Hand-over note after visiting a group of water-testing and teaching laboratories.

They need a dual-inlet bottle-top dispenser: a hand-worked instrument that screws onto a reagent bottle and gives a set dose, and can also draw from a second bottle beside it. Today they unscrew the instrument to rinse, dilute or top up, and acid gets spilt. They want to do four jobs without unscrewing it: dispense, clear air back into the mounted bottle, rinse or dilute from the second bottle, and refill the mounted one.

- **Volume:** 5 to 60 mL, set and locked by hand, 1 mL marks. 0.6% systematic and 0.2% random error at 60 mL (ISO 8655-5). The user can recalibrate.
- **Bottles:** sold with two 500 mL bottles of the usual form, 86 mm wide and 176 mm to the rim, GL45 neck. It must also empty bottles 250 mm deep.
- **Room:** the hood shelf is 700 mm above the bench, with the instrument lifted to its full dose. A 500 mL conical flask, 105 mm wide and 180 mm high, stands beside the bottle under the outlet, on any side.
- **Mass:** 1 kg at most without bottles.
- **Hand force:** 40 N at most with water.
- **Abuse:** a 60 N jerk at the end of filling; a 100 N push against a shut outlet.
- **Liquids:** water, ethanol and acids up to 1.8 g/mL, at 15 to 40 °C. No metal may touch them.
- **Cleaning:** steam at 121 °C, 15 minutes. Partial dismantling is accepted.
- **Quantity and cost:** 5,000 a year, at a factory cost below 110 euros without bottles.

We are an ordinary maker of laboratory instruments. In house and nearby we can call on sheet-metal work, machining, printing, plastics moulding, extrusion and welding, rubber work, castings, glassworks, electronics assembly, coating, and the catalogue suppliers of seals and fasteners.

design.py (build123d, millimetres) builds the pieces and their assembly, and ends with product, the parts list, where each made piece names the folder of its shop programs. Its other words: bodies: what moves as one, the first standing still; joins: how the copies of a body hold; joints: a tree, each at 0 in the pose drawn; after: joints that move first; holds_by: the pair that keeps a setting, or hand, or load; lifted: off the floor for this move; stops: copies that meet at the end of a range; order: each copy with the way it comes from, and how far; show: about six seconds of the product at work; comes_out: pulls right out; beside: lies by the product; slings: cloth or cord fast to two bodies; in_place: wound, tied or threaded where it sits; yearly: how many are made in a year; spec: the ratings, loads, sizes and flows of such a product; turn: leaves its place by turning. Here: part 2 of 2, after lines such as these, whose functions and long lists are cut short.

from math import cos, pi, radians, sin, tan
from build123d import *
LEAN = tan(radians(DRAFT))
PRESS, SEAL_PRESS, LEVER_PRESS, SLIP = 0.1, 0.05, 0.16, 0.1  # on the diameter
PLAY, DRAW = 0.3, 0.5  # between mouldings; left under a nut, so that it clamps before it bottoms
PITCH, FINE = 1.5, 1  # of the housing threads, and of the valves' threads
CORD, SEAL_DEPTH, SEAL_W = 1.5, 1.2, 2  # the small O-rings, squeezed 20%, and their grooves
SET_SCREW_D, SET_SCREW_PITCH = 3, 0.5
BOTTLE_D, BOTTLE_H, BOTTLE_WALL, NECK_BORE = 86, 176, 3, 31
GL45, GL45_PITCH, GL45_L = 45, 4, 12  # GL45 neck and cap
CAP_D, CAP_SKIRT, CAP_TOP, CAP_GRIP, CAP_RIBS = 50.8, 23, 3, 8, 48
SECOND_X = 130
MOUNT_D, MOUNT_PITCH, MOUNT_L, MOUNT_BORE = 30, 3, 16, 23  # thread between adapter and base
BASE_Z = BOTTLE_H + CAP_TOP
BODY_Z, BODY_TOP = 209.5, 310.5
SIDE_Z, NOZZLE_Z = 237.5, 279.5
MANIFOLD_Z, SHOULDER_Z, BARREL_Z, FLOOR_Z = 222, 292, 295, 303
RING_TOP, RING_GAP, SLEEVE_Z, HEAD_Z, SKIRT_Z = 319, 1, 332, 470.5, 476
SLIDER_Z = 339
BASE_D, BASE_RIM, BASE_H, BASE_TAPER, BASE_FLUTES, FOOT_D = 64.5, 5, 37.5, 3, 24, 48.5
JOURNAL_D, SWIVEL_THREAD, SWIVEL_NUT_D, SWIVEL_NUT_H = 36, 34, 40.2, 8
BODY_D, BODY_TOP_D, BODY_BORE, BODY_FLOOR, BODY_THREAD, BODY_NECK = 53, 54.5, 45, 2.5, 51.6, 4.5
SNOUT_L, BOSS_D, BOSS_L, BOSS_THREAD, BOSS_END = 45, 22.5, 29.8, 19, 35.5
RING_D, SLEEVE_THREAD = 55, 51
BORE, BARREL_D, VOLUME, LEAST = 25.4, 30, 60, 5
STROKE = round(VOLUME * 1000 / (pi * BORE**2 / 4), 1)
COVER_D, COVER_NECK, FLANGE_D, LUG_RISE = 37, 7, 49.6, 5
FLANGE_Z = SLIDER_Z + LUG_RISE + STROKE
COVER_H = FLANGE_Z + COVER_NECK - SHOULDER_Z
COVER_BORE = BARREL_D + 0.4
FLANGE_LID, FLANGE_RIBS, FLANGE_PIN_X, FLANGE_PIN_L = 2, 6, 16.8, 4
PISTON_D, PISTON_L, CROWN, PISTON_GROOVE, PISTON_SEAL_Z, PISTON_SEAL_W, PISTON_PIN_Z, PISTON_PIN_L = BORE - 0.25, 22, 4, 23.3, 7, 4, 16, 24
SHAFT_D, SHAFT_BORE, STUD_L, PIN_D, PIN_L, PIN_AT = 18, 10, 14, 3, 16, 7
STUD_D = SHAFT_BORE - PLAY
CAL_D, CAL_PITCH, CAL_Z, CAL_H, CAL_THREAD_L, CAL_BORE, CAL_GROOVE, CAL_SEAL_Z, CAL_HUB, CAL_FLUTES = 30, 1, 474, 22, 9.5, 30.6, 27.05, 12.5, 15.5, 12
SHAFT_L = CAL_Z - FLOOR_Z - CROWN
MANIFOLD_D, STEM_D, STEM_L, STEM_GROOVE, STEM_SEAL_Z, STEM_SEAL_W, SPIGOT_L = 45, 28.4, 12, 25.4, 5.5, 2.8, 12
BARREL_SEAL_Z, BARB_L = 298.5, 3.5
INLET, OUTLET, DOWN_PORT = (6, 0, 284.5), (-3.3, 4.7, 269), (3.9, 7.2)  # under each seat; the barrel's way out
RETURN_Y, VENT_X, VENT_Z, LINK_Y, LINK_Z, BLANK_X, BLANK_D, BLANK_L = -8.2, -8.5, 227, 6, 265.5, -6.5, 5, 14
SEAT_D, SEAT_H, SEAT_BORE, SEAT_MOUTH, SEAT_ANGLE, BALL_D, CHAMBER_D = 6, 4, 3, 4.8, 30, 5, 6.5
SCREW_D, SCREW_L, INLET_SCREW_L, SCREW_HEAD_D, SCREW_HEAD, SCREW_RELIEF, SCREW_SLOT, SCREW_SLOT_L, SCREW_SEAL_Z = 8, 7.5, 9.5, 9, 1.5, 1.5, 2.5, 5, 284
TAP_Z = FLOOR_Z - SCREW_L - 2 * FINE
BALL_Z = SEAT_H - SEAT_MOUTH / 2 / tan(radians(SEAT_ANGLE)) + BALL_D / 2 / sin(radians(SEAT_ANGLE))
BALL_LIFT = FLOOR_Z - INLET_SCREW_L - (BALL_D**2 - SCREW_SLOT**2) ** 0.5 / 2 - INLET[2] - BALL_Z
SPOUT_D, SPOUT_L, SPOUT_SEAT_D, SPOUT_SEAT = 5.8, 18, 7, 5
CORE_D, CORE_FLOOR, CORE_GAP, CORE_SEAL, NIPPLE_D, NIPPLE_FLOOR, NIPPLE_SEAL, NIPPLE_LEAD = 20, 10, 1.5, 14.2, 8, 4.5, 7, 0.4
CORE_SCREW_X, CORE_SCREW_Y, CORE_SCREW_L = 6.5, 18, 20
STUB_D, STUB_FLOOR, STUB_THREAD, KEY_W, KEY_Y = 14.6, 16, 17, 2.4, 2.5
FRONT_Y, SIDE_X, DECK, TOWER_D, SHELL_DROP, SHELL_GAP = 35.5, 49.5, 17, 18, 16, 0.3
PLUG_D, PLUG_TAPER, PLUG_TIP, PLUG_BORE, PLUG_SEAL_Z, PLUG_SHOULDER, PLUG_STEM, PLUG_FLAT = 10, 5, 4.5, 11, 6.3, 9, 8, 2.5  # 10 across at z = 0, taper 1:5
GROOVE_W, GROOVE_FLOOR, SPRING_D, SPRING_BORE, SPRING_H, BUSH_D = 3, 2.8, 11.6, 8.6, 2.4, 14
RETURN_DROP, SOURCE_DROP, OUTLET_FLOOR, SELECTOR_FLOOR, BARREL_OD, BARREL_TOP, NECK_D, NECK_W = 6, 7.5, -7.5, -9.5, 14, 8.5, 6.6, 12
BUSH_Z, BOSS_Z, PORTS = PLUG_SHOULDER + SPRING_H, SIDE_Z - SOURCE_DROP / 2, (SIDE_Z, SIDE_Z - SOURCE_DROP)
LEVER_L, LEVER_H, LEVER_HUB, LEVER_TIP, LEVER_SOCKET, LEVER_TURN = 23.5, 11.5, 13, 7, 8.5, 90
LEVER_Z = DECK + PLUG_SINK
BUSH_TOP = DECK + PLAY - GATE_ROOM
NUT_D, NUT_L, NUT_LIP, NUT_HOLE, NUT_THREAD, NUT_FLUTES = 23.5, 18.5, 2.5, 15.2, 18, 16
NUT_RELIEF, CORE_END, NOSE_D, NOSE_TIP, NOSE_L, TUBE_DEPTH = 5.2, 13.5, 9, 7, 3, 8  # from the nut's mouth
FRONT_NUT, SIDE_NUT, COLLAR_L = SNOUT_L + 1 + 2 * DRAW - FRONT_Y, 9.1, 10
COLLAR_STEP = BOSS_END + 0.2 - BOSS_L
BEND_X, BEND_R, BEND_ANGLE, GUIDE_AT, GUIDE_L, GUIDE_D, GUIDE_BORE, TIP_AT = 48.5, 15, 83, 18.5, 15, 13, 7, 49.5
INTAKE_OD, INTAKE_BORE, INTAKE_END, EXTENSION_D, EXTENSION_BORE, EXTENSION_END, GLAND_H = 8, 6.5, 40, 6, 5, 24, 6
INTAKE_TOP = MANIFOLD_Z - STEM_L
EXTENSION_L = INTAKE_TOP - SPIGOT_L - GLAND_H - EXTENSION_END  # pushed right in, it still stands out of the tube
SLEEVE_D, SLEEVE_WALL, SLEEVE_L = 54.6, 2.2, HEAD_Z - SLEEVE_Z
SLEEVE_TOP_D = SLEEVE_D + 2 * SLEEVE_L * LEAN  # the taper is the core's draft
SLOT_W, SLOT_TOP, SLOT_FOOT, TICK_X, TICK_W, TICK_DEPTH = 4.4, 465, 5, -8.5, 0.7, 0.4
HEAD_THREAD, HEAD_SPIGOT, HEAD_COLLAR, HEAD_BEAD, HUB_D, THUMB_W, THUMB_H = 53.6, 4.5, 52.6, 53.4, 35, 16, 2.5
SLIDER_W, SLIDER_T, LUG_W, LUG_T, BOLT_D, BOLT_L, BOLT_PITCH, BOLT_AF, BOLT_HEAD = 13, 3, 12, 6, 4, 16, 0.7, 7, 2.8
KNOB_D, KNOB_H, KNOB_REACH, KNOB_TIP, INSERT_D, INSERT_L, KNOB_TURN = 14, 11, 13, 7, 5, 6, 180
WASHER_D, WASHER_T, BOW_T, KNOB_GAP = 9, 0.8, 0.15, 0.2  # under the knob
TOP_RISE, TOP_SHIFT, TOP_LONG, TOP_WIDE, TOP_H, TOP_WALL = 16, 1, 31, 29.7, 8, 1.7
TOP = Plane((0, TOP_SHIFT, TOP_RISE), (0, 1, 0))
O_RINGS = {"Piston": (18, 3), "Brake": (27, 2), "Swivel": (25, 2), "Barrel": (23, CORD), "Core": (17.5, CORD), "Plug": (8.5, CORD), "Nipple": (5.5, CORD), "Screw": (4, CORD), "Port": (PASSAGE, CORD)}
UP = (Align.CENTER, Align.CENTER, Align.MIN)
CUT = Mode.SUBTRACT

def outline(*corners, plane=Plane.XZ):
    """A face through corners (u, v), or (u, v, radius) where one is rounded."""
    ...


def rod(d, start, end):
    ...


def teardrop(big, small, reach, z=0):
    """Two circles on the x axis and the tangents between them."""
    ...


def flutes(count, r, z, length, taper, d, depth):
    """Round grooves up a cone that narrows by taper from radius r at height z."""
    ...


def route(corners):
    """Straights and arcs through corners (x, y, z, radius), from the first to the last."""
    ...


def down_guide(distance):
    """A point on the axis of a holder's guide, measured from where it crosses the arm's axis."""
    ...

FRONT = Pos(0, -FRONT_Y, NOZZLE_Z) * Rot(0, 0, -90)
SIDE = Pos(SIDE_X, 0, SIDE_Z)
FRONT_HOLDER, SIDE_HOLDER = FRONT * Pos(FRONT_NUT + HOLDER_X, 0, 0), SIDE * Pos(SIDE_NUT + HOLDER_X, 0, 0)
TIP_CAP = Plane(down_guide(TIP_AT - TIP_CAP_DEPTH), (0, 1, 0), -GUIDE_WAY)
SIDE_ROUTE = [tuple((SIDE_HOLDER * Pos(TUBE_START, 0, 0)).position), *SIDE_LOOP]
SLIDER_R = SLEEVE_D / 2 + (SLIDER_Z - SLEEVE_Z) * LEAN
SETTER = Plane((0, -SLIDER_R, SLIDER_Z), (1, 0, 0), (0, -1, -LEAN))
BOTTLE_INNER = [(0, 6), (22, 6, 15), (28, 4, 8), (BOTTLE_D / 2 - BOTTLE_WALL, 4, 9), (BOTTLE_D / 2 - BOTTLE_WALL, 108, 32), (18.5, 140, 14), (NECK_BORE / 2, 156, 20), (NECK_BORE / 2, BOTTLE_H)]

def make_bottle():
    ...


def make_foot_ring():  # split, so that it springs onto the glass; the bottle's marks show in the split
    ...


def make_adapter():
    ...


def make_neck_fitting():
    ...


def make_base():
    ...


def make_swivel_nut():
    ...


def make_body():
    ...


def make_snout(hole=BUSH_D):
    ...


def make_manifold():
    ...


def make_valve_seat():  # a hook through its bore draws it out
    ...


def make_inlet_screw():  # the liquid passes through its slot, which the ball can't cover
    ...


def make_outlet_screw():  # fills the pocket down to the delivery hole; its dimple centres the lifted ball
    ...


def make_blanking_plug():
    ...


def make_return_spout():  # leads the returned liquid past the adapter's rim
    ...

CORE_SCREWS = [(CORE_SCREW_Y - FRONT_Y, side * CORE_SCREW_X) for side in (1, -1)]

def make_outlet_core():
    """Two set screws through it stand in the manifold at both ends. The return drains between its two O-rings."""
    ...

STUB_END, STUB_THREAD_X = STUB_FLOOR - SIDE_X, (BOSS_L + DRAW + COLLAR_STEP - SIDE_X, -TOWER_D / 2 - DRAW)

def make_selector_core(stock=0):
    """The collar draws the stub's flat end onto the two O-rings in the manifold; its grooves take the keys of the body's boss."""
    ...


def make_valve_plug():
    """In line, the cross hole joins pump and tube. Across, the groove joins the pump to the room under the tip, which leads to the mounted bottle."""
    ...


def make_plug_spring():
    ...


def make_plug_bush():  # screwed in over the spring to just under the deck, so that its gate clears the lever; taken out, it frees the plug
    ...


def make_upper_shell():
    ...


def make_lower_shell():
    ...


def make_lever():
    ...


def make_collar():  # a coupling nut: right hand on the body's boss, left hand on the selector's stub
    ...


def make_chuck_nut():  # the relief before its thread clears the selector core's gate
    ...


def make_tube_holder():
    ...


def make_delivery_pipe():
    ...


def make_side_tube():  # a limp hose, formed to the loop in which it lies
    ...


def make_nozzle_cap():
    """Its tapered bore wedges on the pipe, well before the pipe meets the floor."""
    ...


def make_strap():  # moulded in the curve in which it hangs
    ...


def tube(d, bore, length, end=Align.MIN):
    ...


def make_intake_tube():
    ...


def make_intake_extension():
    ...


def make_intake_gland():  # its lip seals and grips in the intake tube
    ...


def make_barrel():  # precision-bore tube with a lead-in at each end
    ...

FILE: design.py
def make_barrel_cover():  # dark behind the slot
    r, bore, flange = COVER_D / 2, COVER_BORE / 2, RING_TOP - 2 - SHOULDER_Z
    with BuildPart() as part:
        revolve(outline((bore + COVER_H * LEAN, 0), (r, 0), (r, flange - 2.8), (r + 4, flange - 2.5), (r + 4, flange - 0.3), (r, flange), (r, COVER_H), (bore, COVER_H)))
        with BuildSketch(Plane.YZ):  # notches for the stop flange's pin
            with Locations((0, COVER_H)):
                Rectangle(PIN_D, 2 * (FLANGE_PIN_L - FLANGE_LID + DRAW))
        extrude(amount=r, both=True, taper=-0.6, mode=CUT)
    return part.part


def ring(thread, height, floor):
    """A blue ring; z = 0 is its outer end face."""
    r = RING_D / 2
    with BuildPart() as part:
        revolve(outline(((COVER_D + PLAY) / 2, 0), (r - height * LEAN * 1.2, 0, 0.5), (r, height), (thread / 2, height), (thread / 2, floor + 0.3), (COVER_D / 2 + 4, floor + 0.3), ((COVER_D + PLAY) / 2, floor + 0.01)))
    return part.part


def make_retainer_ring():
    return ring(BODY_THREAD, RING_TOP - BODY_TOP - DRAW, 2)


def make_sleeve_ring():
    return ring(SLEEVE_THREAD, SLEEVE_Z - RING_TOP - RING_GAP, 2.4)


def make_stop_flange():  # tightened by its ribs with a tube key, and locked by a pin
    r, top = COVER_D / 2, COVER_NECK + FLANGE_LID
    with BuildPart() as part:
        revolve(outline((r, 0), (FLANGE_D / 2, 0), (FLANGE_D / 2 - 0.1, 2.8), (r + 2.4, 2.8), (r + 2.2, top, 1), (BORE / 2 + 1.2, top), (BORE / 2 + 0.2, COVER_NECK), (r, COVER_NECK)))
        with BuildSketch(Plane.XY.offset(2.8)):
            with PolarLocations(r + 3.2, FLANGE_RIBS):
                Rectangle(4, 2.4)
        extrude(amount=top - 4, taper=1)
        add(rod(PIN_D, (FLANGE_PIN_X, 0, COVER_NECK), (FLANGE_PIN_X, 0, top)), mode=CUT)
    return part.part


def make_sleeve():
    r, top, spigot, length = SLEEVE_D / 2, SLEEVE_TOP_D / 2, SLEEVE_THREAD / 2, SLEEVE_Z - RING_TOP - RING_GAP - 3
    zero, seat = SLIDER_Z + STROKE - SLEEVE_Z, SLEEVE_L - HEAD_SPIGOT
    with BuildPart() as part:
        revolve(outline((spigot - 2.3, -length), (spigot, -length), (spigot, 0), (r, 0), (top, SLEEVE_L), (HEAD_THREAD / 2, SLEEVE_L), (HEAD_THREAD / 2, seat),
                        (r + seat * LEAN - SLEEVE_WALL, seat), (r - SLEEVE_WALL, 1.5), (spigot - 2.2, 1)))
        with Locations((0, -r, SLIDER_Z - SLOT_FOOT - SLEEVE_Z)):
            Box(SLOT_W, 10, SLOT_TOP - SLIDER_Z + SLOT_FOOT, align=UP, mode=CUT)
        with BuildPart(mode=CUT):  # a tick for each mL
            with BuildSketch(Plane.XZ):
                for ml in (0, *range(LEAST, VOLUME + 1)):
                    with Locations((TICK_X, zero - STROKE * ml / VOLUME)):
                        Rectangle(8 if ml % 10 == 0 else 5.5 if ml % 5 == 0 else 3.5, TICK_W, align=(Align.MAX, Align.CENTER))
            extrude(amount=SLEEVE_D)
            Cone(r - TICK_DEPTH, top - TICK_DEPTH, SLEEVE_L, align=UP, mode=CUT)
    return part.part


def make_sleeve_head():  # the blue band
    r, band, web, spigot, collar, hub = SLEEVE_TOP_D / 2, SKIRT_Z - HEAD_Z, CAL_Z - 0.5 - HEAD_Z, HEAD_THREAD / 2, HEAD_COLLAR / 2, HUB_D / 2
    rim, thread = CAL_Z + CAL_HUB - HEAD_Z, CAL_Z + CAL_THREAD_L - 2 - HEAD_Z
    with BuildPart() as part:
        revolve(outline((spigot - 2.4, 0.3 - HEAD_SPIGOT), (spigot, 0.3 - HEAD_SPIGOT), (spigot, 0), (r, 0), (r + 0.06, band), (collar, band), (collar, band + 4.3), (collar - 0.3, band + 7),
                        (collar - 1.8, band + 7), (collar - 2, band), (hub + 0.2, band), (hub, rim), (CAL_BORE / 2 + 0.5, rim), (CAL_BORE / 2 + 0.04, rim - 1),
                        (CAL_BORE / 2 - 0.05, thread), (CAL_D / 2, thread), (CAL_D / 2, web), (spigot - 2.5, web)))
        with BuildPart():  # four pips hold the cap
            with GridLocations(collar, 0, 2, 1):
                Box(5, 2 * r, 2 * band + 7, align=UP)
            revolve(outline((collar - 0.5, band + 3.5), (collar, band + 3.5), (HEAD_BEAD / 2, band + 4.3), (collar - 0.3, band + 7), (collar - 0.5, band + 7)), mode=Mode.INTERSECT)
    return part.part


def make_cap_skirt():
    flat = lambda z: Plane((0, 0, z), (0, 1, 0))
    with BuildPart() as part:
        for plane, long, wide in ((flat(0), SLEEVE_TOP_D / 2, SLEEVE_TOP_D / 2 - 0.01), (TOP, TOP_LONG, TOP_WIDE)):
            with BuildSketch(plane):
                Ellipse(long, wide)
        loft()
        for plane, long, wide in ((flat(4.3), HEAD_BEAD / 2 + 0.11, HEAD_BEAD / 2 + 0.1), (TOP, TOP_LONG - TOP_WALL, TOP_WIDE - TOP_WALL)):
            with BuildSketch(plane):
                Ellipse(long, wide)
        loft(mode=CUT)
        revolve(outline((0, 0), (HEAD_COLLAR / 2 + 0.5, 0), (HEAD_COLLAR / 2 + 0.1, THUMB_H), (HEAD_COLLAR / 2 + 0.12, 3.7), (HEAD_BEAD / 2, 4.3), (0, 4.3)), mode=CUT)
        extrude(outline((-THUMB_W / 2, 0), (1 - THUMB_W / 2, THUMB_H, 1.5), (THUMB_W / 2 - 1, THUMB_H, 1.5), (THUMB_W / 2, 0)), TOP_LONG, dir=(0, 1, 0), mode=CUT)  # thumb notch at the back
    return part.part


def make_cap_top():
    def oval(*rows):
        return [Face(Wire.make_ellipse(TOP_LONG - inset, TOP_WIDE - inset, Plane.XY.offset(z))) for inset, z in rows]
    with BuildPart() as part:
        loft(oval((0, 0), (1, TOP_H / 2), (3, TOP_H)))
        fillet(part.edges().sort_by(Axis.Z)[-1], 2.5)
        loft(oval((TOP_WALL + 1, -1.5), (TOP_WALL + 0.1, 0)))
        loft(oval((TOP_WALL + 2, -1.5), (TOP_WALL + 2.6, TOP_H - TOP_WALL)), mode=CUT)
    return part.part


def pin_hole(z):
    return rod(PIN_D, (0, -SHAFT_D, z), (0, SHAFT_D, z))


def make_calibration_nut(drilled=True):  # its fluted head stands above the hub
    r, land, groove = CAL_D / 2, CAL_BORE / 2 - 0.15, CAL_GROOVE / 2
    with BuildPart() as part:
        revolve(outline((2, -STUD_L), (STUD_D / 2 - 0.13, -STUD_L), (STUD_D / 2, 0), (r, 0), (r, CAL_THREAD_L), (land, CAL_THREAD_L), (land, CAL_SEAL_Z - 1.5), (groove, CAL_SEAL_Z - 1.3), (groove, CAL_SEAL_Z + 1.3),
                        (land, CAL_SEAL_Z + 1.5), (land, CAL_HUB), (land - 0.2, CAL_H, 0.8), (r - 3.1, CAL_H), (r - 3.4, 3), (2.2, 3)))
        add(flutes(CAL_FLUTES, land, CAL_HUB + 0.5, CAL_H - CAL_HUB, 1.2, 5, 1), mode=CUT)
        with BuildSketch(Plane.XY.offset(3)):  # ribs for a key
            with PolarLocations(r - 5, 4):
                Rectangle(5, 2.2)
        extrude(amount=CAL_H - 4, taper=1)
        if drilled:
            add(pin_hole(-PIN_AT), mode=CUT)
    return part.part


SHAFT_HOLES = PISTON_PIN_Z - CROWN, SHAFT_L / 2, SHAFT_L - PIN_AT  # two pins, and a vent between them
SHAFT_LEAD = [(SHAFT_D / 2 - 0.6, 0), (SHAFT_D / 2, 1.5)]


def make_shaft():
    with BuildPart() as part:
        revolve(outline((SHAFT_BORE / 2, 0), *SHAFT_LEAD, (SHAFT_D / 2, SHAFT_L), (SHAFT_BORE / 2, SHAFT_L)))
        add([pin_hole(z) for z in SHAFT_HOLES], mode=CUT)
    return part.part


PISTON_BAND, PISTON_SOCKET = (BORE + SEAL_PRESS) / 2, SHAFT_D + 2 * SLIP
PISTON = [(PISTON_D / 2 - 0.3, 0), (PISTON_D / 2, 0.5), (PISTON_D / 2, PISTON_SEAL_Z - 2), (PISTON_BAND, PISTON_SEAL_Z - 1), (PISTON_BAND, PISTON_SEAL_Z + 1), (PISTON_D / 2, PISTON_SEAL_Z + 2),
          (PISTON_D / 2, PISTON_L - 0.5), (PISTON_D / 2 - 0.3, PISTON_L)]


def make_piston():  # a cup on the shaft; the O-ring lies dry inside it and presses its thin band onto the glass
    with BuildPart() as part:
        revolve(outline((0, 0), *PISTON, (PISTON_SOCKET / 2, PISTON_L), (PISTON_SOCKET / 2, CROWN), (0, CROWN)))
        add(rod(PISTON_GROOVE, (0, 0, PISTON_SEAL_Z - PISTON_SEAL_W / 2), (0, 0, PISTON_SEAL_Z + PISTON_SEAL_W / 2)), mode=CUT)
        add(pin_hole(PISTON_PIN_Z), mode=CUT)
    return part.part


def make_slider():
    r, tip = SLEEVE_TOP_D / 2, TICK_X - 1
    with BuildPart() as part:
        loft([outline((h, -h, 1.2), (h, h, 1.2), (-h, h, 1.2), (-h, 2.2), (x, 0.4), (x, -0.4), (-h, -2.2), (-h, -h, 1.2), plane=Plane.XY.offset(z))
              for z, h, x in ((-2, SLIDER_W / 2, tip), (SLIDER_T, SLIDER_W / 2 - 0.2, tip + 0.5))])
        add(rod(2 * r, (0, -SLIDER_W, -r), (0, SLIDER_W, -r)), mode=CUT)
        with Locations((0, SLIDER_W / 2 - 2.2, 0.4 - SLEEVE_WALL)):  # tongue in the slot
            Box(SLOT_W - PLAY, 3, SLEEVE_WALL, align=UP)
        with Locations((0, -SLOT_FOOT / 2, -1)):  # a close pocket for the stop lug's tongue, so that both jaws hold the blow at the stop
            Box(SLOT_W, SLOT_FOOT + SLIP, 2.4, align=UP, mode=CUT)
        add(rod(BOLT_D + PLAY, (0, 0, -SLIDER_T), (0, 0, SLIDER_T)), mode=CUT)
    return part.part


def make_stop_lug():
    r = SLIDER_R - SLEEVE_WALL
    with BuildPart() as part:
        with Locations((0, 0, -LUG_T)):
            Box(LUG_W, 2 * LUG_RISE, LUG_T, align=UP)
        add(rod(2 * r, (0, -LUG_W, -r), (0, LUG_W, -r)), mode=Mode.INTERSECT)
        with BuildSketch(Plane((0, 1.2 - SLOT_FOOT, -0.5))):  # tongue through the slot
            Rectangle(SLOT_W - PLAY, 2.4)
        extrude(amount=SLEEVE_WALL + 1.5, taper=0.6)
        with BuildSketch(Plane.XY.offset(-LUG_T)):
            RegularPolygon(BOLT_AF / 2 + 0.05, 6, major_radius=False)
        extrude(amount=LUG_T / 2, mode=CUT)
        add(rod(BOLT_D + PLAY, (0, 0, -LUG_T), (0, 0, 1)), mode=CUT)
    return part.part


def make_knob():
    with BuildPart() as part:
        extrude(teardrop(KNOB_D - 0.4, KNOB_TIP, KNOB_REACH), 7, taper=4)
        fillet(part.edges().group_by(Axis.Z)[-1], 2)
        revolve(outline((0, 0), (KNOB_D / 2, 0), (KNOB_D / 2 - 0.5, KNOB_H, 5), (0, KNOB_H)))
        Cylinder(WASHER_D / 2 + 0.2, BOW_T + WASHER_T, align=UP, mode=CUT)  # the insert stands proud in it, and alone bears on the washers
        Cylinder((INSERT_D - 0.08) / 2, INSERT_L + 2.2, align=UP, mode=CUT)
        extrude(teardrop(5, 3.4, 4.5).moved(Pos(KNOB_REACH - 4.5, 0, 0)), 4.8, taper=4, mode=CUT)
    return part.part


def make_ball():
    return Sphere(BALL_D / 2)


def o_ring(name):
    bore, cord = O_RINGS[name]
    return Torus((bore + cord) / 2, cord / 2)


def make_bolt():  # ISO 4017
    with BuildPart() as part:
        with BuildSketch():
            RegularPolygon(BOLT_AF / 2, 6, major_radius=False)
        extrude(amount=BOLT_HEAD)
        add(rod(BOLT_D, (0, 0, 0), (0, 0, -BOLT_L)))
    return part.part


def make_pin(length):
    return tube(PIN_D, PIN_D - 1.2, length, Align.CENTER)


def make_core_screw():  # ISO 4026
    with BuildPart() as part:
        Cylinder(SET_SCREW_D / 2, CORE_SCREW_L, align=(*UP[:2], Align.MAX))
        chamfer(part.edges().sort_by(Axis.Z)[0], 0.35)
        with BuildSketch():
            RegularPolygon(SET_SCREW_D / 4, 6, major_radius=False)
        extrude(amount=-2, mode=CUT)
    return part.part


def make_washer(thickness):  # ISO 7089, or the bowed spring washer, which the locked knob presses flat
    return tube(WASHER_D, BOLT_D + PLAY, thickness)


def make_insert():
    return tube(INSERT_D, BOLT_D, INSERT_L, Align.MAX)


if __name__ == "__main__":
    bottle, seat, ball, bush = make_bottle(), make_valve_seat(), make_ball(), make_plug_bush()
    plug, lever, nut, holder = make_valve_plug(), make_lever(), make_chuck_nut(), make_tube_holder()
    checks, cocks = [Pos(INLET), Pos(OUTLET)], [FRONT, SIDE]
    up, flip, outward, across, setter = lambda z: Pos(0, 0, z), Rot(180, 0, 0), Rot(0, 90, 0), Rot(90, 0, 0), Location(SETTER)
    assembly = Compound(children=[
        up(BODY_Z) * make_body(),  # Body-1
        up(BODY_Z) * make_snout(),  # Snout-1
        *[Pos(x, 0, 0) * Rot(0, 0, turn) * bottle for x, turn in ((0, 0), (SECOND_X, -25))],  # Bottle
        Location() * make_foot_ring(),  # Foot ring-1
        up(BOTTLE_H) * make_adapter(),  # Adapter-1
        Pos(SECOND_X, 0, BOTTLE_H) * make_neck_fitting(),  # Neck fitting-1
        up(BASE_Z) * make_base(),  # Base-1
        up(BODY_Z + BODY_FLOOR + PLAY) * make_swivel_nut(),  # Swivel nut-1
        up(MANIFOLD_Z) * make_manifold(),  # Manifold-1
        up(MANIFOLD_Z - STEM_SEAL_Z) * o_ring("Swivel"),  # Swivel O-ring-1
        *[at * seat for at in checks],  # Valve seat
        *[at * up(BALL_Z) * ball for at in checks],  # Ball
        Pos(*INLET[:2], FLOOR_Z) * make_inlet_screw(),  # Inlet screw-1
        Pos(*OUTLET[:2], FLOOR_Z) * make_outlet_screw(),  # Outlet screw-1
        Pos(*OUTLET[:2], SCREW_SEAL_Z) * o_ring("Screw"),  # Screw O-ring-1
        Pos(BLANK_X, LINK_Y, LINK_Z) * Rot(0, -90, 0) * make_blanking_plug(),  # Blanking plug-1
        *[Pos(STUB_FLOOR - SEAL_DEPTH / 2, 0, z) * outward * o_ring("Port") for z in PORTS],  # Port O-ring
        Pos(0, RETURN_Y, INTAKE_TOP) * make_return_spout(),  # Return spout-1
        FRONT * make_outlet_core(),  # Outlet core-1
        Pos(0, -NIPPLE_SEAL, NOZZLE_Z) * across * o_ring("Nipple"),  # Nipple O-ring-1
        Pos(0, -CORE_SEAL, NOZZLE_Z) * across * o_ring("Core"),  # Core O-ring-1
        *[FRONT * Pos(x, y, CORE_SCREW_L / 2) * make_core_screw() for x, y in CORE_SCREWS],  # Core screw
        SIDE * make_selector_core(),  # Selector core-1
        SIDE * make_upper_shell(),  # Upper shell-1
        SIDE * make_lower_shell(),  # Lower shell-1
        Pos(BOSS_L + DRAW, 0, BOSS_Z) * outward * make_collar(),  # Collar-1
        *[at * plug for at in cocks],  # Valve plug
        *[at * up(PLUG_SEAL_Z) * o_ring("Plug") for at in cocks],  # Plug O-ring
        *[at * up(PLUG_SHOULDER) * make_plug_spring() for at in cocks],  # Plug spring
        *[at * bush for at in cocks],  # Plug bush
        *[at * up(LEVER_Z) * lever for at in cocks],  # Lever
        *[at * Pos(x, 0, 0) * outward * nut for at, x in ((FRONT, FRONT_NUT), (SIDE, SIDE_NUT))],  # Chuck nut
        *[at * holder for at in (FRONT_HOLDER, SIDE_HOLDER)],  # Tube holder
        FRONT_HOLDER * make_delivery_pipe(),  # Delivery pipe-1
        FRONT_HOLDER * Location(TIP_CAP) * make_nozzle_cap(),  # Nozzle cap-1
        FRONT_HOLDER * make_strap(),  # Strap-1
        Location() * make_side_tube(),  # Side tube-1
        up(INTAKE_END) * make_intake_tube(),  # Intake tube-1
        up(EXTENSION_END) * make_intake_extension(),  # Intake extension-1
        up(EXTENSION_END + EXTENSION_L) * make_intake_gland(),  # Intake gland-1
        up(BARREL_SEAL_Z) * o_ring("Barrel"),  # Barrel O-ring-1
        up(BARREL_Z) * make_barrel(),  # Barrel-1
        up(SHOULDER_Z) * make_barrel_cover(),  # Barrel cover-1
        up(RING_TOP) * flip * make_retainer_ring(),  # Retainer ring-1
        up(FLANGE_Z) * make_stop_flange(),  # Stop flange-1
        Pos(FLANGE_PIN_X, 0, FLANGE_Z + COVER_NECK + FLANGE_LID - FLANGE_PIN_L / 2) * make_pin(FLANGE_PIN_L),  # Flange pin-1
        up(SLEEVE_Z) * make_sleeve(),  # Sleeve-1
        up(RING_TOP + RING_GAP) * make_sleeve_ring(),  # Sleeve ring-1
        up(HEAD_Z) * make_sleeve_head(),  # Sleeve head-1
        up(SKIRT_Z) * make_cap_skirt(),  # Cap skirt-1
        up(SKIRT_Z) * Location(TOP) * make_cap_top(),  # Cap top-1
        up(CAL_Z) * make_calibration_nut(),  # Calibration nut-1
        up(CAL_Z + CAL_SEAL_Z) * o_ring("Brake"),  # Brake O-ring-1
        up(FLOOR_Z + CROWN) * make_shaft(),  # Shaft-1
        up(CAL_Z - PIN_AT) * across * make_pin(PIN_L),  # Pin-1
        up(FLOOR_Z + PISTON_PIN_Z) * across * make_pin(PISTON_PIN_L),  # Piston pin-1
        up(FLOOR_Z) * make_piston(),  # Piston-1
        up(FLOOR_Z + PISTON_SEAL_Z) * o_ring("Piston"),  # Piston O-ring-1
        setter * make_slider(),  # Slider-1
        setter * up(-SLEEVE_WALL) * make_stop_lug(),  # Stop lug-1
        setter * up(-SLEEVE_WALL - LUG_T / 2) * flip * make_bolt(),  # Bolt-1
        setter * up(SLIDER_T) * make_washer(BOW_T),  # Spring washer-1
        setter * up(SLIDER_T + BOW_T) * make_washer(WASHER_T),  # Washer-1
        setter * up(SLIDER_T + KNOB_GAP) * Rot(0, 0, 90) * make_knob(),  # Knob-1
        setter * up(SLIDER_T + BOW_T + WASHER_T) * flip * make_insert(),  # Insert-1
    ])

WHITE, BLUE, MILKY, PTFE = "#f0f0f2 plastic", "#0a78d8 plastic", "#dde0ea plastic", "#f7f7f4 plastic"
MADE = {("PP", WHITE): ["Body", "Snout", "Plug bush", "Upper shell", "Lower shell", "Tube holder", "Sleeve", "Cap skirt", "Swivel nut", "Stop flange", "Calibration nut", "Shaft"],
        ("PP", BLUE): ["Base", "Foot ring", "Collar", "Lever", "Chuck nut", "Nozzle cap", "Strap", "Retainer ring", "Sleeve ring", "Sleeve head", "Cap top", "Slider", "Stop lug", "Knob"],
        ("PP", MILKY): ["Adapter", "Neck fitting"],
        ("PP", "#3a2c20 plastic"): ["Barrel cover"],
        ("PTFE", PTFE): ["Manifold", "Inlet screw", "Outlet screw", "Blanking plug", "Return spout", "Outlet core", "Valve plug", "Piston", "Intake gland"],
        ("PFA", MILKY): ["Selector core"],
        ("FEP", "#cfd6ea plastic"): ["Delivery pipe", "Side tube", "Intake tube", "Intake extension"],
        ("borosilicate glass 3.3", "clear"): ["Bottle", "Valve seat", "Barrel"]}
PIECES = {name: {"folder": name.lower().replace(" ", "_"), "material": material, "finish": finish} for (material, finish), names in MADE.items() for name in names}


def thread(male, d, pitch, start, end, axis=(0, 0, 1), at=(0, 0, 0)):
    return {"male": male, "d": d, "pitch": pitch, "from": list(Vector(at) + Vector(axis) * start), "to": list(Vector(at) + Vector(axis) * end)}


X, Z, DOWN = [1, 0, 0], [0, 0, 1], [0, 0, -1]
THREADS = {
    "Bottle": [thread(True, GL45, GL45_PITCH, BOTTLE_H - GL45_L, BOTTLE_H - 1)],
    "Adapter": [thread(False, GL45, GL45_PITCH, -GL45_L, 0), thread(True, MOUNT_D, MOUNT_PITCH, CAP_TOP + 2, CAP_TOP + MOUNT_L - 1.5)],
    "Neck fitting": [thread(False, GL45, GL45_PITCH, -GL45_L, 0)],
    "Base": [thread(False, MOUNT_D, MOUNT_PITCH, 0, MOUNT_L), thread(True, SWIVEL_THREAD, PITCH, BODY_Z + BODY_FLOOR + PLAY - BASE_Z, MANIFOLD_Z - 1 - BASE_Z)],
    "Swivel nut": [thread(False, SWIVEL_THREAD, PITCH, 0, SWIVEL_NUT_H)],
    "Body": [thread(True, BODY_THREAD, PITCH, BODY_TOP - BODY_Z, BODY_TOP - BODY_Z + BODY_NECK), thread(True, BOSS_THREAD, PITCH, BOSS_L, BOSS_END, X, (0, 0, BOSS_Z - BODY_Z))],
    "Collar": [thread(False, BOSS_THREAD, PITCH, 0, COLLAR_STEP), {**thread(False, STUB_THREAD, FINE, COLLAR_STEP, COLLAR_L), "left": True}],
    "Manifold": [thread(False, SCREW_D, FINE, TAP_Z, FLOOR_Z - SCREW_HEAD, Z, (x, y, -MANIFOLD_Z)) for x, y, _ in (INLET, OUTLET)],
    **{name: [thread(True, SCREW_D, FINE, -SCREW_L, -SCREW_HEAD - SCREW_RELIEF)] for name in ("Inlet screw", "Outlet screw")},
    "Plug bush": [thread(True, BUSH_D, FINE, BUSH_Z, BUSH_TOP)],
    "Upper shell": [thread(False, BUSH_D, FINE, BARREL_TOP + 1.5, DECK)],
    "Snout": [thread(False, BUSH_D, FINE, CORE_D / 2 + 0.5, DECK, Z, (0, -FRONT_Y, NOZZLE_Z - BODY_Z))],
    "Outlet core": [thread(True, NUT_THREAD, PITCH, FRONT_NUT + 4.5, FRONT_NUT + CORE_END, X)],
    "Selector core": [thread(True, NUT_THREAD, PITCH, SIDE_NUT + NUT_RELIEF - DRAW, SIDE_NUT + CORE_END, X), {**thread(True, STUB_THREAD, FINE, *STUB_THREAD_X, X, (0, 0, -SOURCE_DROP / 2)), "left": True}],
    "Chuck nut": [thread(False, NUT_THREAD, PITCH, NUT_RELIEF, NUT_L - NUT_LIP - 1)],
    "Retainer ring": [thread(False, BODY_THREAD, PITCH, 3, RING_TOP - BODY_TOP - DRAW)],
    "Barrel cover": [thread(True, COVER_D, PITCH, COVER_H - COVER_NECK, COVER_H)],
    "Stop flange": [thread(False, COVER_D, PITCH, 0, COVER_NECK)],
    "Sleeve": [thread(True, SLEEVE_THREAD, PITCH, RING_TOP + RING_GAP + 3 - SLEEVE_Z, 0), thread(False, HEAD_THREAD, PITCH, SLEEVE_L - HEAD_SPIGOT, SLEEVE_L)],
    "Sleeve ring": [thread(False, SLEEVE_THREAD, PITCH, 3, SLEEVE_Z - RING_TOP - RING_GAP)],
    "Sleeve head": [thread(True, HEAD_THREAD, PITCH, 0.3 - HEAD_SPIGOT, 0), thread(False, CAL_D, CAL_PITCH, CAL_Z - 0.5 - HEAD_Z, CAL_Z + CAL_THREAD_L - 2 - HEAD_Z)],
    "Calibration nut": [thread(True, CAL_D, CAL_PITCH, 0, CAL_THREAD_L)]}
for name, threads in THREADS.items():
    PIECES[name]["threads"] = threads
for name in ("Strap", "Delivery pipe", "Side tube", "Intake tube", "Intake extension"):
    PIECES[name]["flexible"] = True

TIP = FRONT_HOLDER * Location(TIP_CAP)
TIP_WAY, OUT, ALONG_SLOT = list(-Plane(TIP).z_dir), list(SETTER.z_dir), list(SETTER.y_dir)
FORWARD, BACK = [0, -1, 0], [0, 1, 0]


def put(copy, way, travel):
    return {"put": [copy], "from": way, "travel": travel}


def fit_plug(k):
    return [put(f"@plug {k}", Z, 40), put(f"Plug spring-{k}", Z, 25), put(f"Plug bush-{k}", Z, 20), put(f"Lever-{k}", Z, 15)]


def act(name, joint, grip, at, hold, by, curve):
    return {"act": name, "joint": joint, "from": curve[0][0], "to": curve[-1][0], "grip": grip, "at": list(at), "hold": hold, "by": by, "curve": curve, "source": "worked"}


def flow(start, end, source, recirculate, shut):
    """A route with the balls lifted and the cap off; shut is the setting that closes it."""
    setting = {"source": source, "recirculate": recirculate, "inlet": BALL_LIFT, "outlet": BALL_LIFT, "uncap": 12}
    return {"of": "water", "bar": 0.6, "in": list(start), "out": list(end), "open": setting, "shut": {**setting, **shut}, "bore": (CHAMBER_D - BALL_D) / 2}  # the narrowest gap, all round a ball


MOUNT_TURN, TO_FLOOR = 360 * GL45_L / GL45_PITCH + 30, BOTTLE_INNER[0][1] - EXTENSION_END
FIRST_BOTTLE, RETURN_MOUTH = (0, 0, EXTENSION_END + 2), (0, RETURN_Y, INTAKE_TOP - SPOUT_L + 2)
SECOND_BOTTLE, NOZZLE = route(SIDE_ROUTE)[-1] @ 0.98, (FRONT_HOLDER * Pos(down_guide(TIP_AT - 2))).position
SLEEVE_GRIP, KNOB_GRIP, PISTON_SEAL = (SLEEVE_D / 2 + 0.9, 0, 440), SETTER.from_local_coords((0, KNOB_REACH - 2, SLIDER_T + 4)), ["Piston-1", "Barrel-1"]
LEVER_GRIP = [(at * Pos(LEVER_L - 5, 0, LEVER_Z + 6)).position for at in (FRONT, SIDE)]
LEVER_CURVE = [[0, 0], [3, 15], [10, 13], [LEVER_TURN - 2, 13], [LEVER_TURN, 16]]

ACTS = [
    act("set the intake's length", "telescope", "Intake extension-1", (0, 0, EXTENSION_END + 6), "Intake tube-1", [["Intake gland-1", "Intake tube-1"]], [[0, 0], [-0.5, 15], [-2, 14], [-15, 14]]),
    act("screw cap", "mount", "Bottle-1", (BOTTLE_D / 2, 0, 60), "Base-1", [["Bottle-1", "Adapter-1"]], [[MOUNT_TURN, 20], [40, 60], [15, 500], [0, 1500]]),
    act("aim the nozzle", "swivel", "Base-1", (BASE_D / 2 - 1, 0, BASE_Z + 20), "Body-1", [["Swivel O-ring-1", "Base-1"]], [[0, 0], [3, 120], [10, 100], [360, 100]]),
    act("pull off the nozzle cap", "uncap", "Nozzle cap-1", (TIP * Pos(0, 0, -6)).position, "Tube holder-1", [["Nozzle cap-1", "Delivery pipe-1"]], [[0, 0], [0.1, 15], [2, 0], [12, 0]]),
    act("turn to recirculate", "recirculate", "Lever-1", LEVER_GRIP[0], "Body-1", [["Valve plug-1", "Outlet core-1"], ["Plug O-ring-1", "Outlet core-1"], "Plug spring-1"], LEVER_CURVE),
    act("change the source", "source", "Lever-2", LEVER_GRIP[1], "Lower shell-1", [["Valve plug-2", "Selector core-1"], ["Plug O-ring-2", "Selector core-1"], "Plug spring-2"], LEVER_CURVE),
    act("unlock the volume knob", "lock", "Knob-1", KNOB_GRIP, "Sleeve-1", [["Insert-1", "Washer-1"], "Spring washer-1"], [[0, 0], [3, 200], [40, 60], [KNOB_TURN, 20]]),
    act("slide the pointer", "volume", "Knob-1", SETTER.from_local_coords((0, 0, SLIDER_T + 5)), "Sleeve-1", [["Slider-1", "Sleeve-1"]], [[0, 0], [1, 2.5], [STROKE * (1 - LEAST / VOLUME), 2]]),
    act("lock the volume knob", "lock", "Knob-1", KNOB_GRIP, "Sleeve-1", [["Insert-1", "Washer-1"], "Spring washer-1"], [[KNOB_TURN, 20], [40, 60], [0, 300]]),
    act("lift to fill", "stroke.slide", "Sleeve-1", SLEEVE_GRIP, "Bottle-1", [PISTON_SEAL, "suction"], [[0, 0], [1, 30], [5, 29], [STROKE - 1, 29], [STROKE, 35]]),
    act("press to dispense", "stroke.slide", "Sleeve-1", SLEEVE_GRIP, "Bottle-1", [PISTON_SEAL, "back pressure"], [[STROKE, 0], [STROKE - 1, 27], [STROKE - 5, 25], [1, 25], [0, 35]])]

product = {
    "name": "Dual-inlet bottle-top dispenser, 5-60 mL",
    "yearly": 5000,
    "pieces": {**PIECES,
               "Ball": {"bought": f"precision valve ball {BALL_D} mm, borosilicate", "material": "borosilicate glass 3.3", "finish": "clear", "grams": 0.15},
               **{f"{name} O-ring": {"bought": f"ORING {bore}x{cord}", "material": "rubber FKM"} for name, (bore, cord) in O_RINGS.items()},
               "Plug spring": {"bought": "crest-to-crest wave spring for bore 12 and shaft 8.5, free height 4.3, 40 N at 2.4", "material": "stainless spring steel 301", "grams": 0.3},
               "Core screw": {"bought": "ISO4026 M3x20", "material": "stainless steel 316"},
               "Flange pin": {"bought": "spring pin ISO 8752 3x4", "material": "stainless steel 304", "grams": 0.15},
               "Pin": {"bought": "spring pin ISO 8752 3x16", "material": "stainless steel 304", "grams": 0.55},
               "Piston pin": {"bought": "spring pin ISO 8752 3x24", "material": "stainless steel 304", "grams": 0.8},
               "Spring washer": {"bought": "bowed spring washer 4.3 x 9 x 0.15, free height 0.8, 11 N when flat", "material": "stainless spring steel 301", "grams": 0.06},
               "Washer": {"bought": "ISO7089 M4", "material": "stainless steel 316"},
               "Bolt": {"bought": "ISO4017 M4x16", "material": "stainless steel 316"},
               "Insert": {"bought": "INSERT M4x6"}},
    "bodies": {"pump": ["Body-1"],
               "base": ["Base-1", "Swivel nut-1", "Adapter-1"],
               "bottle": ["Bottle-1", "Foot ring-1"],
               "sleeve": ["Sleeve-1", "Sleeve ring-1", "Sleeve head-1", "Cap skirt-1", "Cap top-1"],
               "piston": ["Calibration nut-1", "Brake O-ring-1", "Shaft-1", "Pin-1", "Piston pin-1", "Piston-1", "Piston O-ring-1"],
               "setter": ["Slider-1", "Stop lug-1", "Bolt-1", "Spring washer-1", "Washer-1"],
               "knob": ["Knob-1", "Insert-1"],
               "outlet lever": ["Valve plug-1", "Plug O-ring-1", "Lever-1"],
               "source lever": ["Valve plug-2", "Plug O-ring-2", "Lever-2"],
               "inlet ball": ["Ball-1"],
               "outlet ball": ["Ball-2"],
               "nozzle cap": ["Nozzle cap-1"],
               "extension": ["Intake extension-1", "Intake gland-1"]},
    "joins": [*[[copy, "Manifold-1", "press"] for copy in ("Valve seat-1", "Valve seat-2", "Blanking plug-1", "Return spout-1")],
              *[[pin, copy, "press"] for pin, end in (("Piston pin-1", "Piston-1"), ("Pin-1", "Calibration nut-1")) for copy in ("Shaft-1", end)],
              ["Flange pin-1", "Stop flange-1", "press"], ["Foot ring-1", "Bottle-1", "press"], ["Upper shell-1", "Selector core-1", "press"], ["Lower shell-1", "Selector core-1", "press"], *[[f"Lever-{k}", f"Valve plug-{k}", "press"] for k in (1, 2)],
              ["Snout-1", "Body-1", "weld"], ["Upper shell-1", "Lower shell-1", "weld"], ["Cap top-1", "Cap skirt-1", "weld"],
              ["Cap skirt-1", "Sleeve head-1", "snap"],
              *[[f"Tube holder-{k}", f"Chuck nut-{k}", "snap"] for k in (1, 2)],
              ["Delivery pipe-1", "Outlet core-1", "press"], ["Side tube-1", "Selector core-1", "press"],  # pushed home, then clamped by nut, cone and nose
              ["Intake tube-1", "Manifold-1", "press"], ["Intake gland-1", "Intake extension-1", "press"],
              ["Insert-1", "Knob-1", "press"]],  # melted in
    "joints": [
        {"name": "stroke", "type": "turn-slide", "on": "pump", "moves": "sleeve", "at": [0, 0, SLEEVE_Z], "axis": Z, "range": {"slide": [0, STROKE], "turn": [-180, 180]}, "holds_by": PISTON_SEAL},
        {"name": "calibrate", "type": "screw", "on": "sleeve", "moves": "piston", "at": [0, 0, CAL_Z], "axis": Z, "pitch": CAL_PITCH, "range": [-720, 360],
         "after": {"stroke.slide": 10}, "holds_by": ["Brake O-ring-1", "Sleeve head-1"]},  # with the top cap off it screws right out, for cleaning
        {"name": "volume", "type": "slide", "on": "sleeve", "moves": "setter", "at": list(SETTER.origin), "axis": ALONG_SLOT, "range": [0, STROKE], "after": {"lock": KNOB_TURN},
         "holds_by": ["Slider-1", "Sleeve-1"]},
        {"name": "lock", "type": "screw", "on": "setter", "moves": "knob", "at": list(SETTER.origin), "axis": OUT, "pitch": BOLT_PITCH, "range": [0, KNOB_TURN]},  # half a turn frees it; no stop keeps it from turning on
        {"name": "recirculate", "type": "hinge", "on": "pump", "moves": "outlet lever", "at": list(FRONT.position), "axis": Z, "range": [0, LEVER_TURN], "holds_by": ["Valve plug-1", "Outlet core-1"]},
        {"name": "source", "type": "hinge", "on": "pump", "moves": "source lever", "at": list(SIDE.position), "axis": Z, "range": [0, LEVER_TURN], "holds_by": ["Valve plug-2", "Selector core-1"]},
        {"name": "inlet", "type": "slide", "on": "pump", "moves": "inlet ball", "at": [*INLET[:2], INLET[2] + BALL_Z], "axis": Z, "range": [0, BALL_LIFT], "holds_by": "load"},
        {"name": "outlet", "type": "slide", "on": "pump", "moves": "outlet ball", "at": [*OUTLET[:2], OUTLET[2] + BALL_Z], "axis": Z, "range": [0, BALL_LIFT], "holds_by": "load"},
        {"name": "uncap", "type": "slide", "on": "pump", "moves": "nozzle cap", "at": list(TIP.position), "axis": TIP_WAY, "range": [0, 12], "comes_out": True, "holds_by": ["Nozzle cap-1", "Delivery pipe-1"]},  # then it hangs on its strap
        {"name": "telescope", "type": "slide", "on": "pump", "moves": "extension", "at": [0, 0, INTAKE_END], "axis": Z, "range": [TO_FLOOR, 0],
         "holds_by": ["Intake gland-1", "Intake tube-1"]},  # this bottle's floor ends the range; off the bottle it draws out 150
        {"name": "swivel", "type": "hinge", "on": "pump", "moves": "base", "at": [0, 0, BODY_Z], "axis": Z, "holds_by": ["Swivel O-ring-1", "Base-1"]},
        {"name": "mount", "type": "screw", "on": "base", "moves": "bottle", "at": [0, 0, BOTTLE_H], "axis": DOWN, "pitch": GL45_PITCH, "range": [0, MOUNT_TURN], "comes_out": True, "lifted": True}],
    "stops": [{"joint": "stroke.slide", "at": 0, "between": ["Piston-1", "Manifold-1"]}, {"joint": "stroke.slide", "at": STROKE, "between": ["Stop lug-1", "Stop flange-1"]},
              {"joint": "volume", "at": 0, "between": ["Stop lug-1", "Sleeve-1"]}, {"joint": "volume", "at": STROKE, "between": ["Stop lug-1", "Stop flange-1"]},
              *[{"joint": joint, "at": at, "between": pair} for joint, pair in (("recirculate", ["Lever-1", "Snout-1"]), ("source", ["Lever-2", "Upper shell-1"])) for at in (0, LEVER_TURN)],
              *[{"joint": joint, "at": at, "between": [f"Ball-{k}", stop]} for k, joint, screw in ((1, "inlet", "Inlet screw-1"), (2, "outlet", "Outlet screw-1"))
                for at, stop in ((0, f"Valve seat-{k}"), (BALL_LIFT, screw))],
              {"joint": "telescope", "at": 0, "between": ["Intake gland-1", "Manifold-1"]}, {"joint": "telescope", "at": TO_FLOOR, "between": ["Intake extension-1", "Bottle-1"]}],
    "slings": [["Strap-1", "pump", "nozzle cap"]],
    "beside": ["Bottle-2", "Neck fitting-1"],
    "order": [
        {"group": "outlet screw", "steps": [{"put": ["Outlet screw-1"]}, put("Screw O-ring-1", DOWN, 10)]},
        {"group": "valve block", "steps": [
            {"put": ["Manifold-1"]},
            *[{"put": [f"{piece}-1", f"{piece}-2"], "from": Z, "travel": 40} for piece in ("Valve seat", "Ball")], put("Inlet screw-1", Z, 12), put("@outlet screw", Z, 30),
            put("Blanking plug-1", [-1, 0, 0], 20), put("Port O-ring-1", X, 12), put("Port O-ring-2", X, 12), put("Swivel O-ring-1", DOWN, 25), put("Barrel O-ring-1", Z, 10), put("Return spout-1", DOWN, 15)]},
        {"group": "outlet core", "steps": [{"put": ["Outlet core-1"]}, put("Core O-ring-1", BACK, 15), put("Nipple O-ring-1", BACK, 6)]},
        *[{"group": f"plug {k}", "steps": [{"put": [f"Valve plug-{k}"]}, put(f"Plug O-ring-{k}", Z, 25)]} for k in (1, 2)],
        {"group": "selector", "steps": [{"put": ["Selector core-1"]}, put("Upper shell-1", Z, 20), put("Lower shell-1", DOWN, 20), *fit_plug(2)]},
        {"group": "knob", "steps": [{"put": ["Knob-1"]}, put("Insert-1", list(-SETTER.z_dir), 12)]},
        {"group": "stop", "steps": [{"put": ["Stop lug-1"]}, put("Bolt-1", list(-SETTER.z_dir), 20)]},
        {"group": "sleeve", "steps": [
            {"put": ["Sleeve-1"]}, {"put": ["@stop"], "path": [[0, 18, 18 * LEAN], [0, 0, 145]]}, put("Slider-1", OUT, 15), put("Spring washer-1", OUT, 12), put("Washer-1", OUT, 12),
            put("@knob", OUT, 12), put("Sleeve ring-1", DOWN, 15)]},
        {"group": "piston", "steps": [{"put": ["Piston-1"]}, put("Piston O-ring-1", Z, 20)]},
        {"group": "plunger", "steps": [
            {"put": ["Shaft-1"]}, put("@piston", DOWN, 22), put("Piston pin-1", FORWARD, 28), put("Calibration nut-1", Z, 18), put("Pin-1", FORWARD, 20), put("Brake O-ring-1", Z, 18)]},
        {"group": "top cap", "steps": [{"put": ["Cap skirt-1"]}, put("Cap top-1", list(TOP.z_dir), 10)]},
        {"group": "extension", "steps": [{"put": ["Intake gland-1"]}, put("Intake extension-1", DOWN, 10)]},
        {"group": "housing", "steps": [{"put": ["Body-1"]}, put("Snout-1", FORWARD, 30)]},
        {"put": ["Base-1"]}, put("@housing", Z, 20), put("Swivel nut-1", Z, 110), put("@valve block", Z, 125),
        put("@outlet core", FORWARD, 45), put("Core screw-1", Z, 50), put("Core screw-2", Z, 50), *fit_plug(1),
        put("Strap-1", FORWARD, 25), put("Chuck nut-1", FORWARD, 20), put("Tube holder-1", FORWARD, 10),  # chuck nuts and collar are tightened once tube or core is in
        {"put": ["Delivery pipe-1"], "in_place": "threaded"}, put("Nozzle cap-1", TIP_WAY, 15),
        put("Collar-1", X, 10), put("@selector", X, 30),
        put("Chuck nut-2", X, 20), put("Tube holder-2", X, 10),
        put("Barrel-1", Z, 30), put("Barrel cover-1", Z, 185), put("Retainer ring-1", Z, 165), put("@sleeve", Z, 155), put("Stop flange-1", Z, 15), put("Flange pin-1", Z, 8),
        put("Sleeve head-1", Z, 10), put("@plunger", Z, 200), put("@top cap", Z, 30),
        put("Intake tube-1", DOWN, 40), put("@extension", DOWN, 162), put("Adapter-1", DOWN, 175), put("Bottle-1", DOWN, 160), put("Foot ring-1", DOWN, 55),
        {"group": "second bottle", "steps": [{"put": ["Bottle-2"]}, put("Neck fitting-1", Z, 30)]}, put("@second bottle", X, 60), {"put": ["Side tube-1"], "in_place": "threaded"}],
    "show": [{"move": {"uncap": 12}, "seconds": 0.5}, {"move": {"inlet": BALL_LIFT}, "seconds": 0.1}, {"move": {"stroke.slide": STROKE}, "seconds": 1.4},
             {"move": {"inlet": 0, "outlet": BALL_LIFT}, "seconds": 0.1}, {"move": {"stroke.slide": 0}, "seconds": 1.4},
             {"move": {"outlet": 0, "source": LEVER_TURN, "recirculate": LEVER_TURN}, "seconds": 0.6},
             {"move": {"lock": KNOB_TURN}, "seconds": 0.4}, {"move": {"volume": STROKE / 2}, "seconds": 0.5}, {"move": {"lock": 0}, "seconds": 0.4},
             {"move": {"stroke.slide": STROKE / 2}, "seconds": 0.6}, {"move": {"stroke.slide": 0}, "seconds": 0.6}],
    "spec": {"mates": [["Adapter-1", "GL45 cap"], ["Neck fitting-1", "GL45 cap"], ["Bottle-1", "GL45 neck"]],
             "wetted": [*[f"{piece}-{k}" for piece in ("Bottle", "Valve seat", "Ball", "Valve plug", "Plug O-ring", "Port O-ring") for k in (1, 2)],
                        *[f"{piece}-1" for piece in ("Manifold", "Inlet screw", "Outlet screw", "Screw O-ring", "Blanking plug", "Return spout", "Outlet core", "Core O-ring", "Nipple O-ring", "Selector core", "Barrel",
                                                     "Barrel O-ring", "Piston", "Delivery pipe", "Nozzle cap", "Side tube", "Intake tube", "Intake extension", "Intake gland")]],
             "meets": ["water", "ethanol", "acids", "autoclave"], "range_c": [15, 121], "bar": 0.6,  # it works to 40 C, and is autoclaved with the piston out
             "work": [{"drive": "stroke.slide", "by": "hand", "out": "stroke.slide", "travel": STROKE, "newtons": 12}],
             "loads": [{"joint": "stroke.slide", "newtons": 60}, {"in": "Barrel-1", "bar": 2}],  # 2 bar: a hand pressing on a shut valve
             "flows": [flow(FIRST_BOTTLE, NOZZLE, LEVER_TURN, 0, {"source": 0}), flow(FIRST_BOTTLE, NOZZLE, LEVER_TURN, 0, {"inlet": 0}),
                       flow(SECOND_BOTTLE, NOZZLE, 0, 0, {"source": LEVER_TURN}), flow(SECOND_BOTTLE, NOZZLE, 0, 0, {"recirculate": LEVER_TURN}),
                       flow(SECOND_BOTTLE, RETURN_MOUTH, 0, LEVER_TURN, {"recirculate": 0}), flow(SECOND_BOTTLE, RETURN_MOUTH, 0, LEVER_TURN, {"outlet": 0})],
             "acts": ACTS},
}
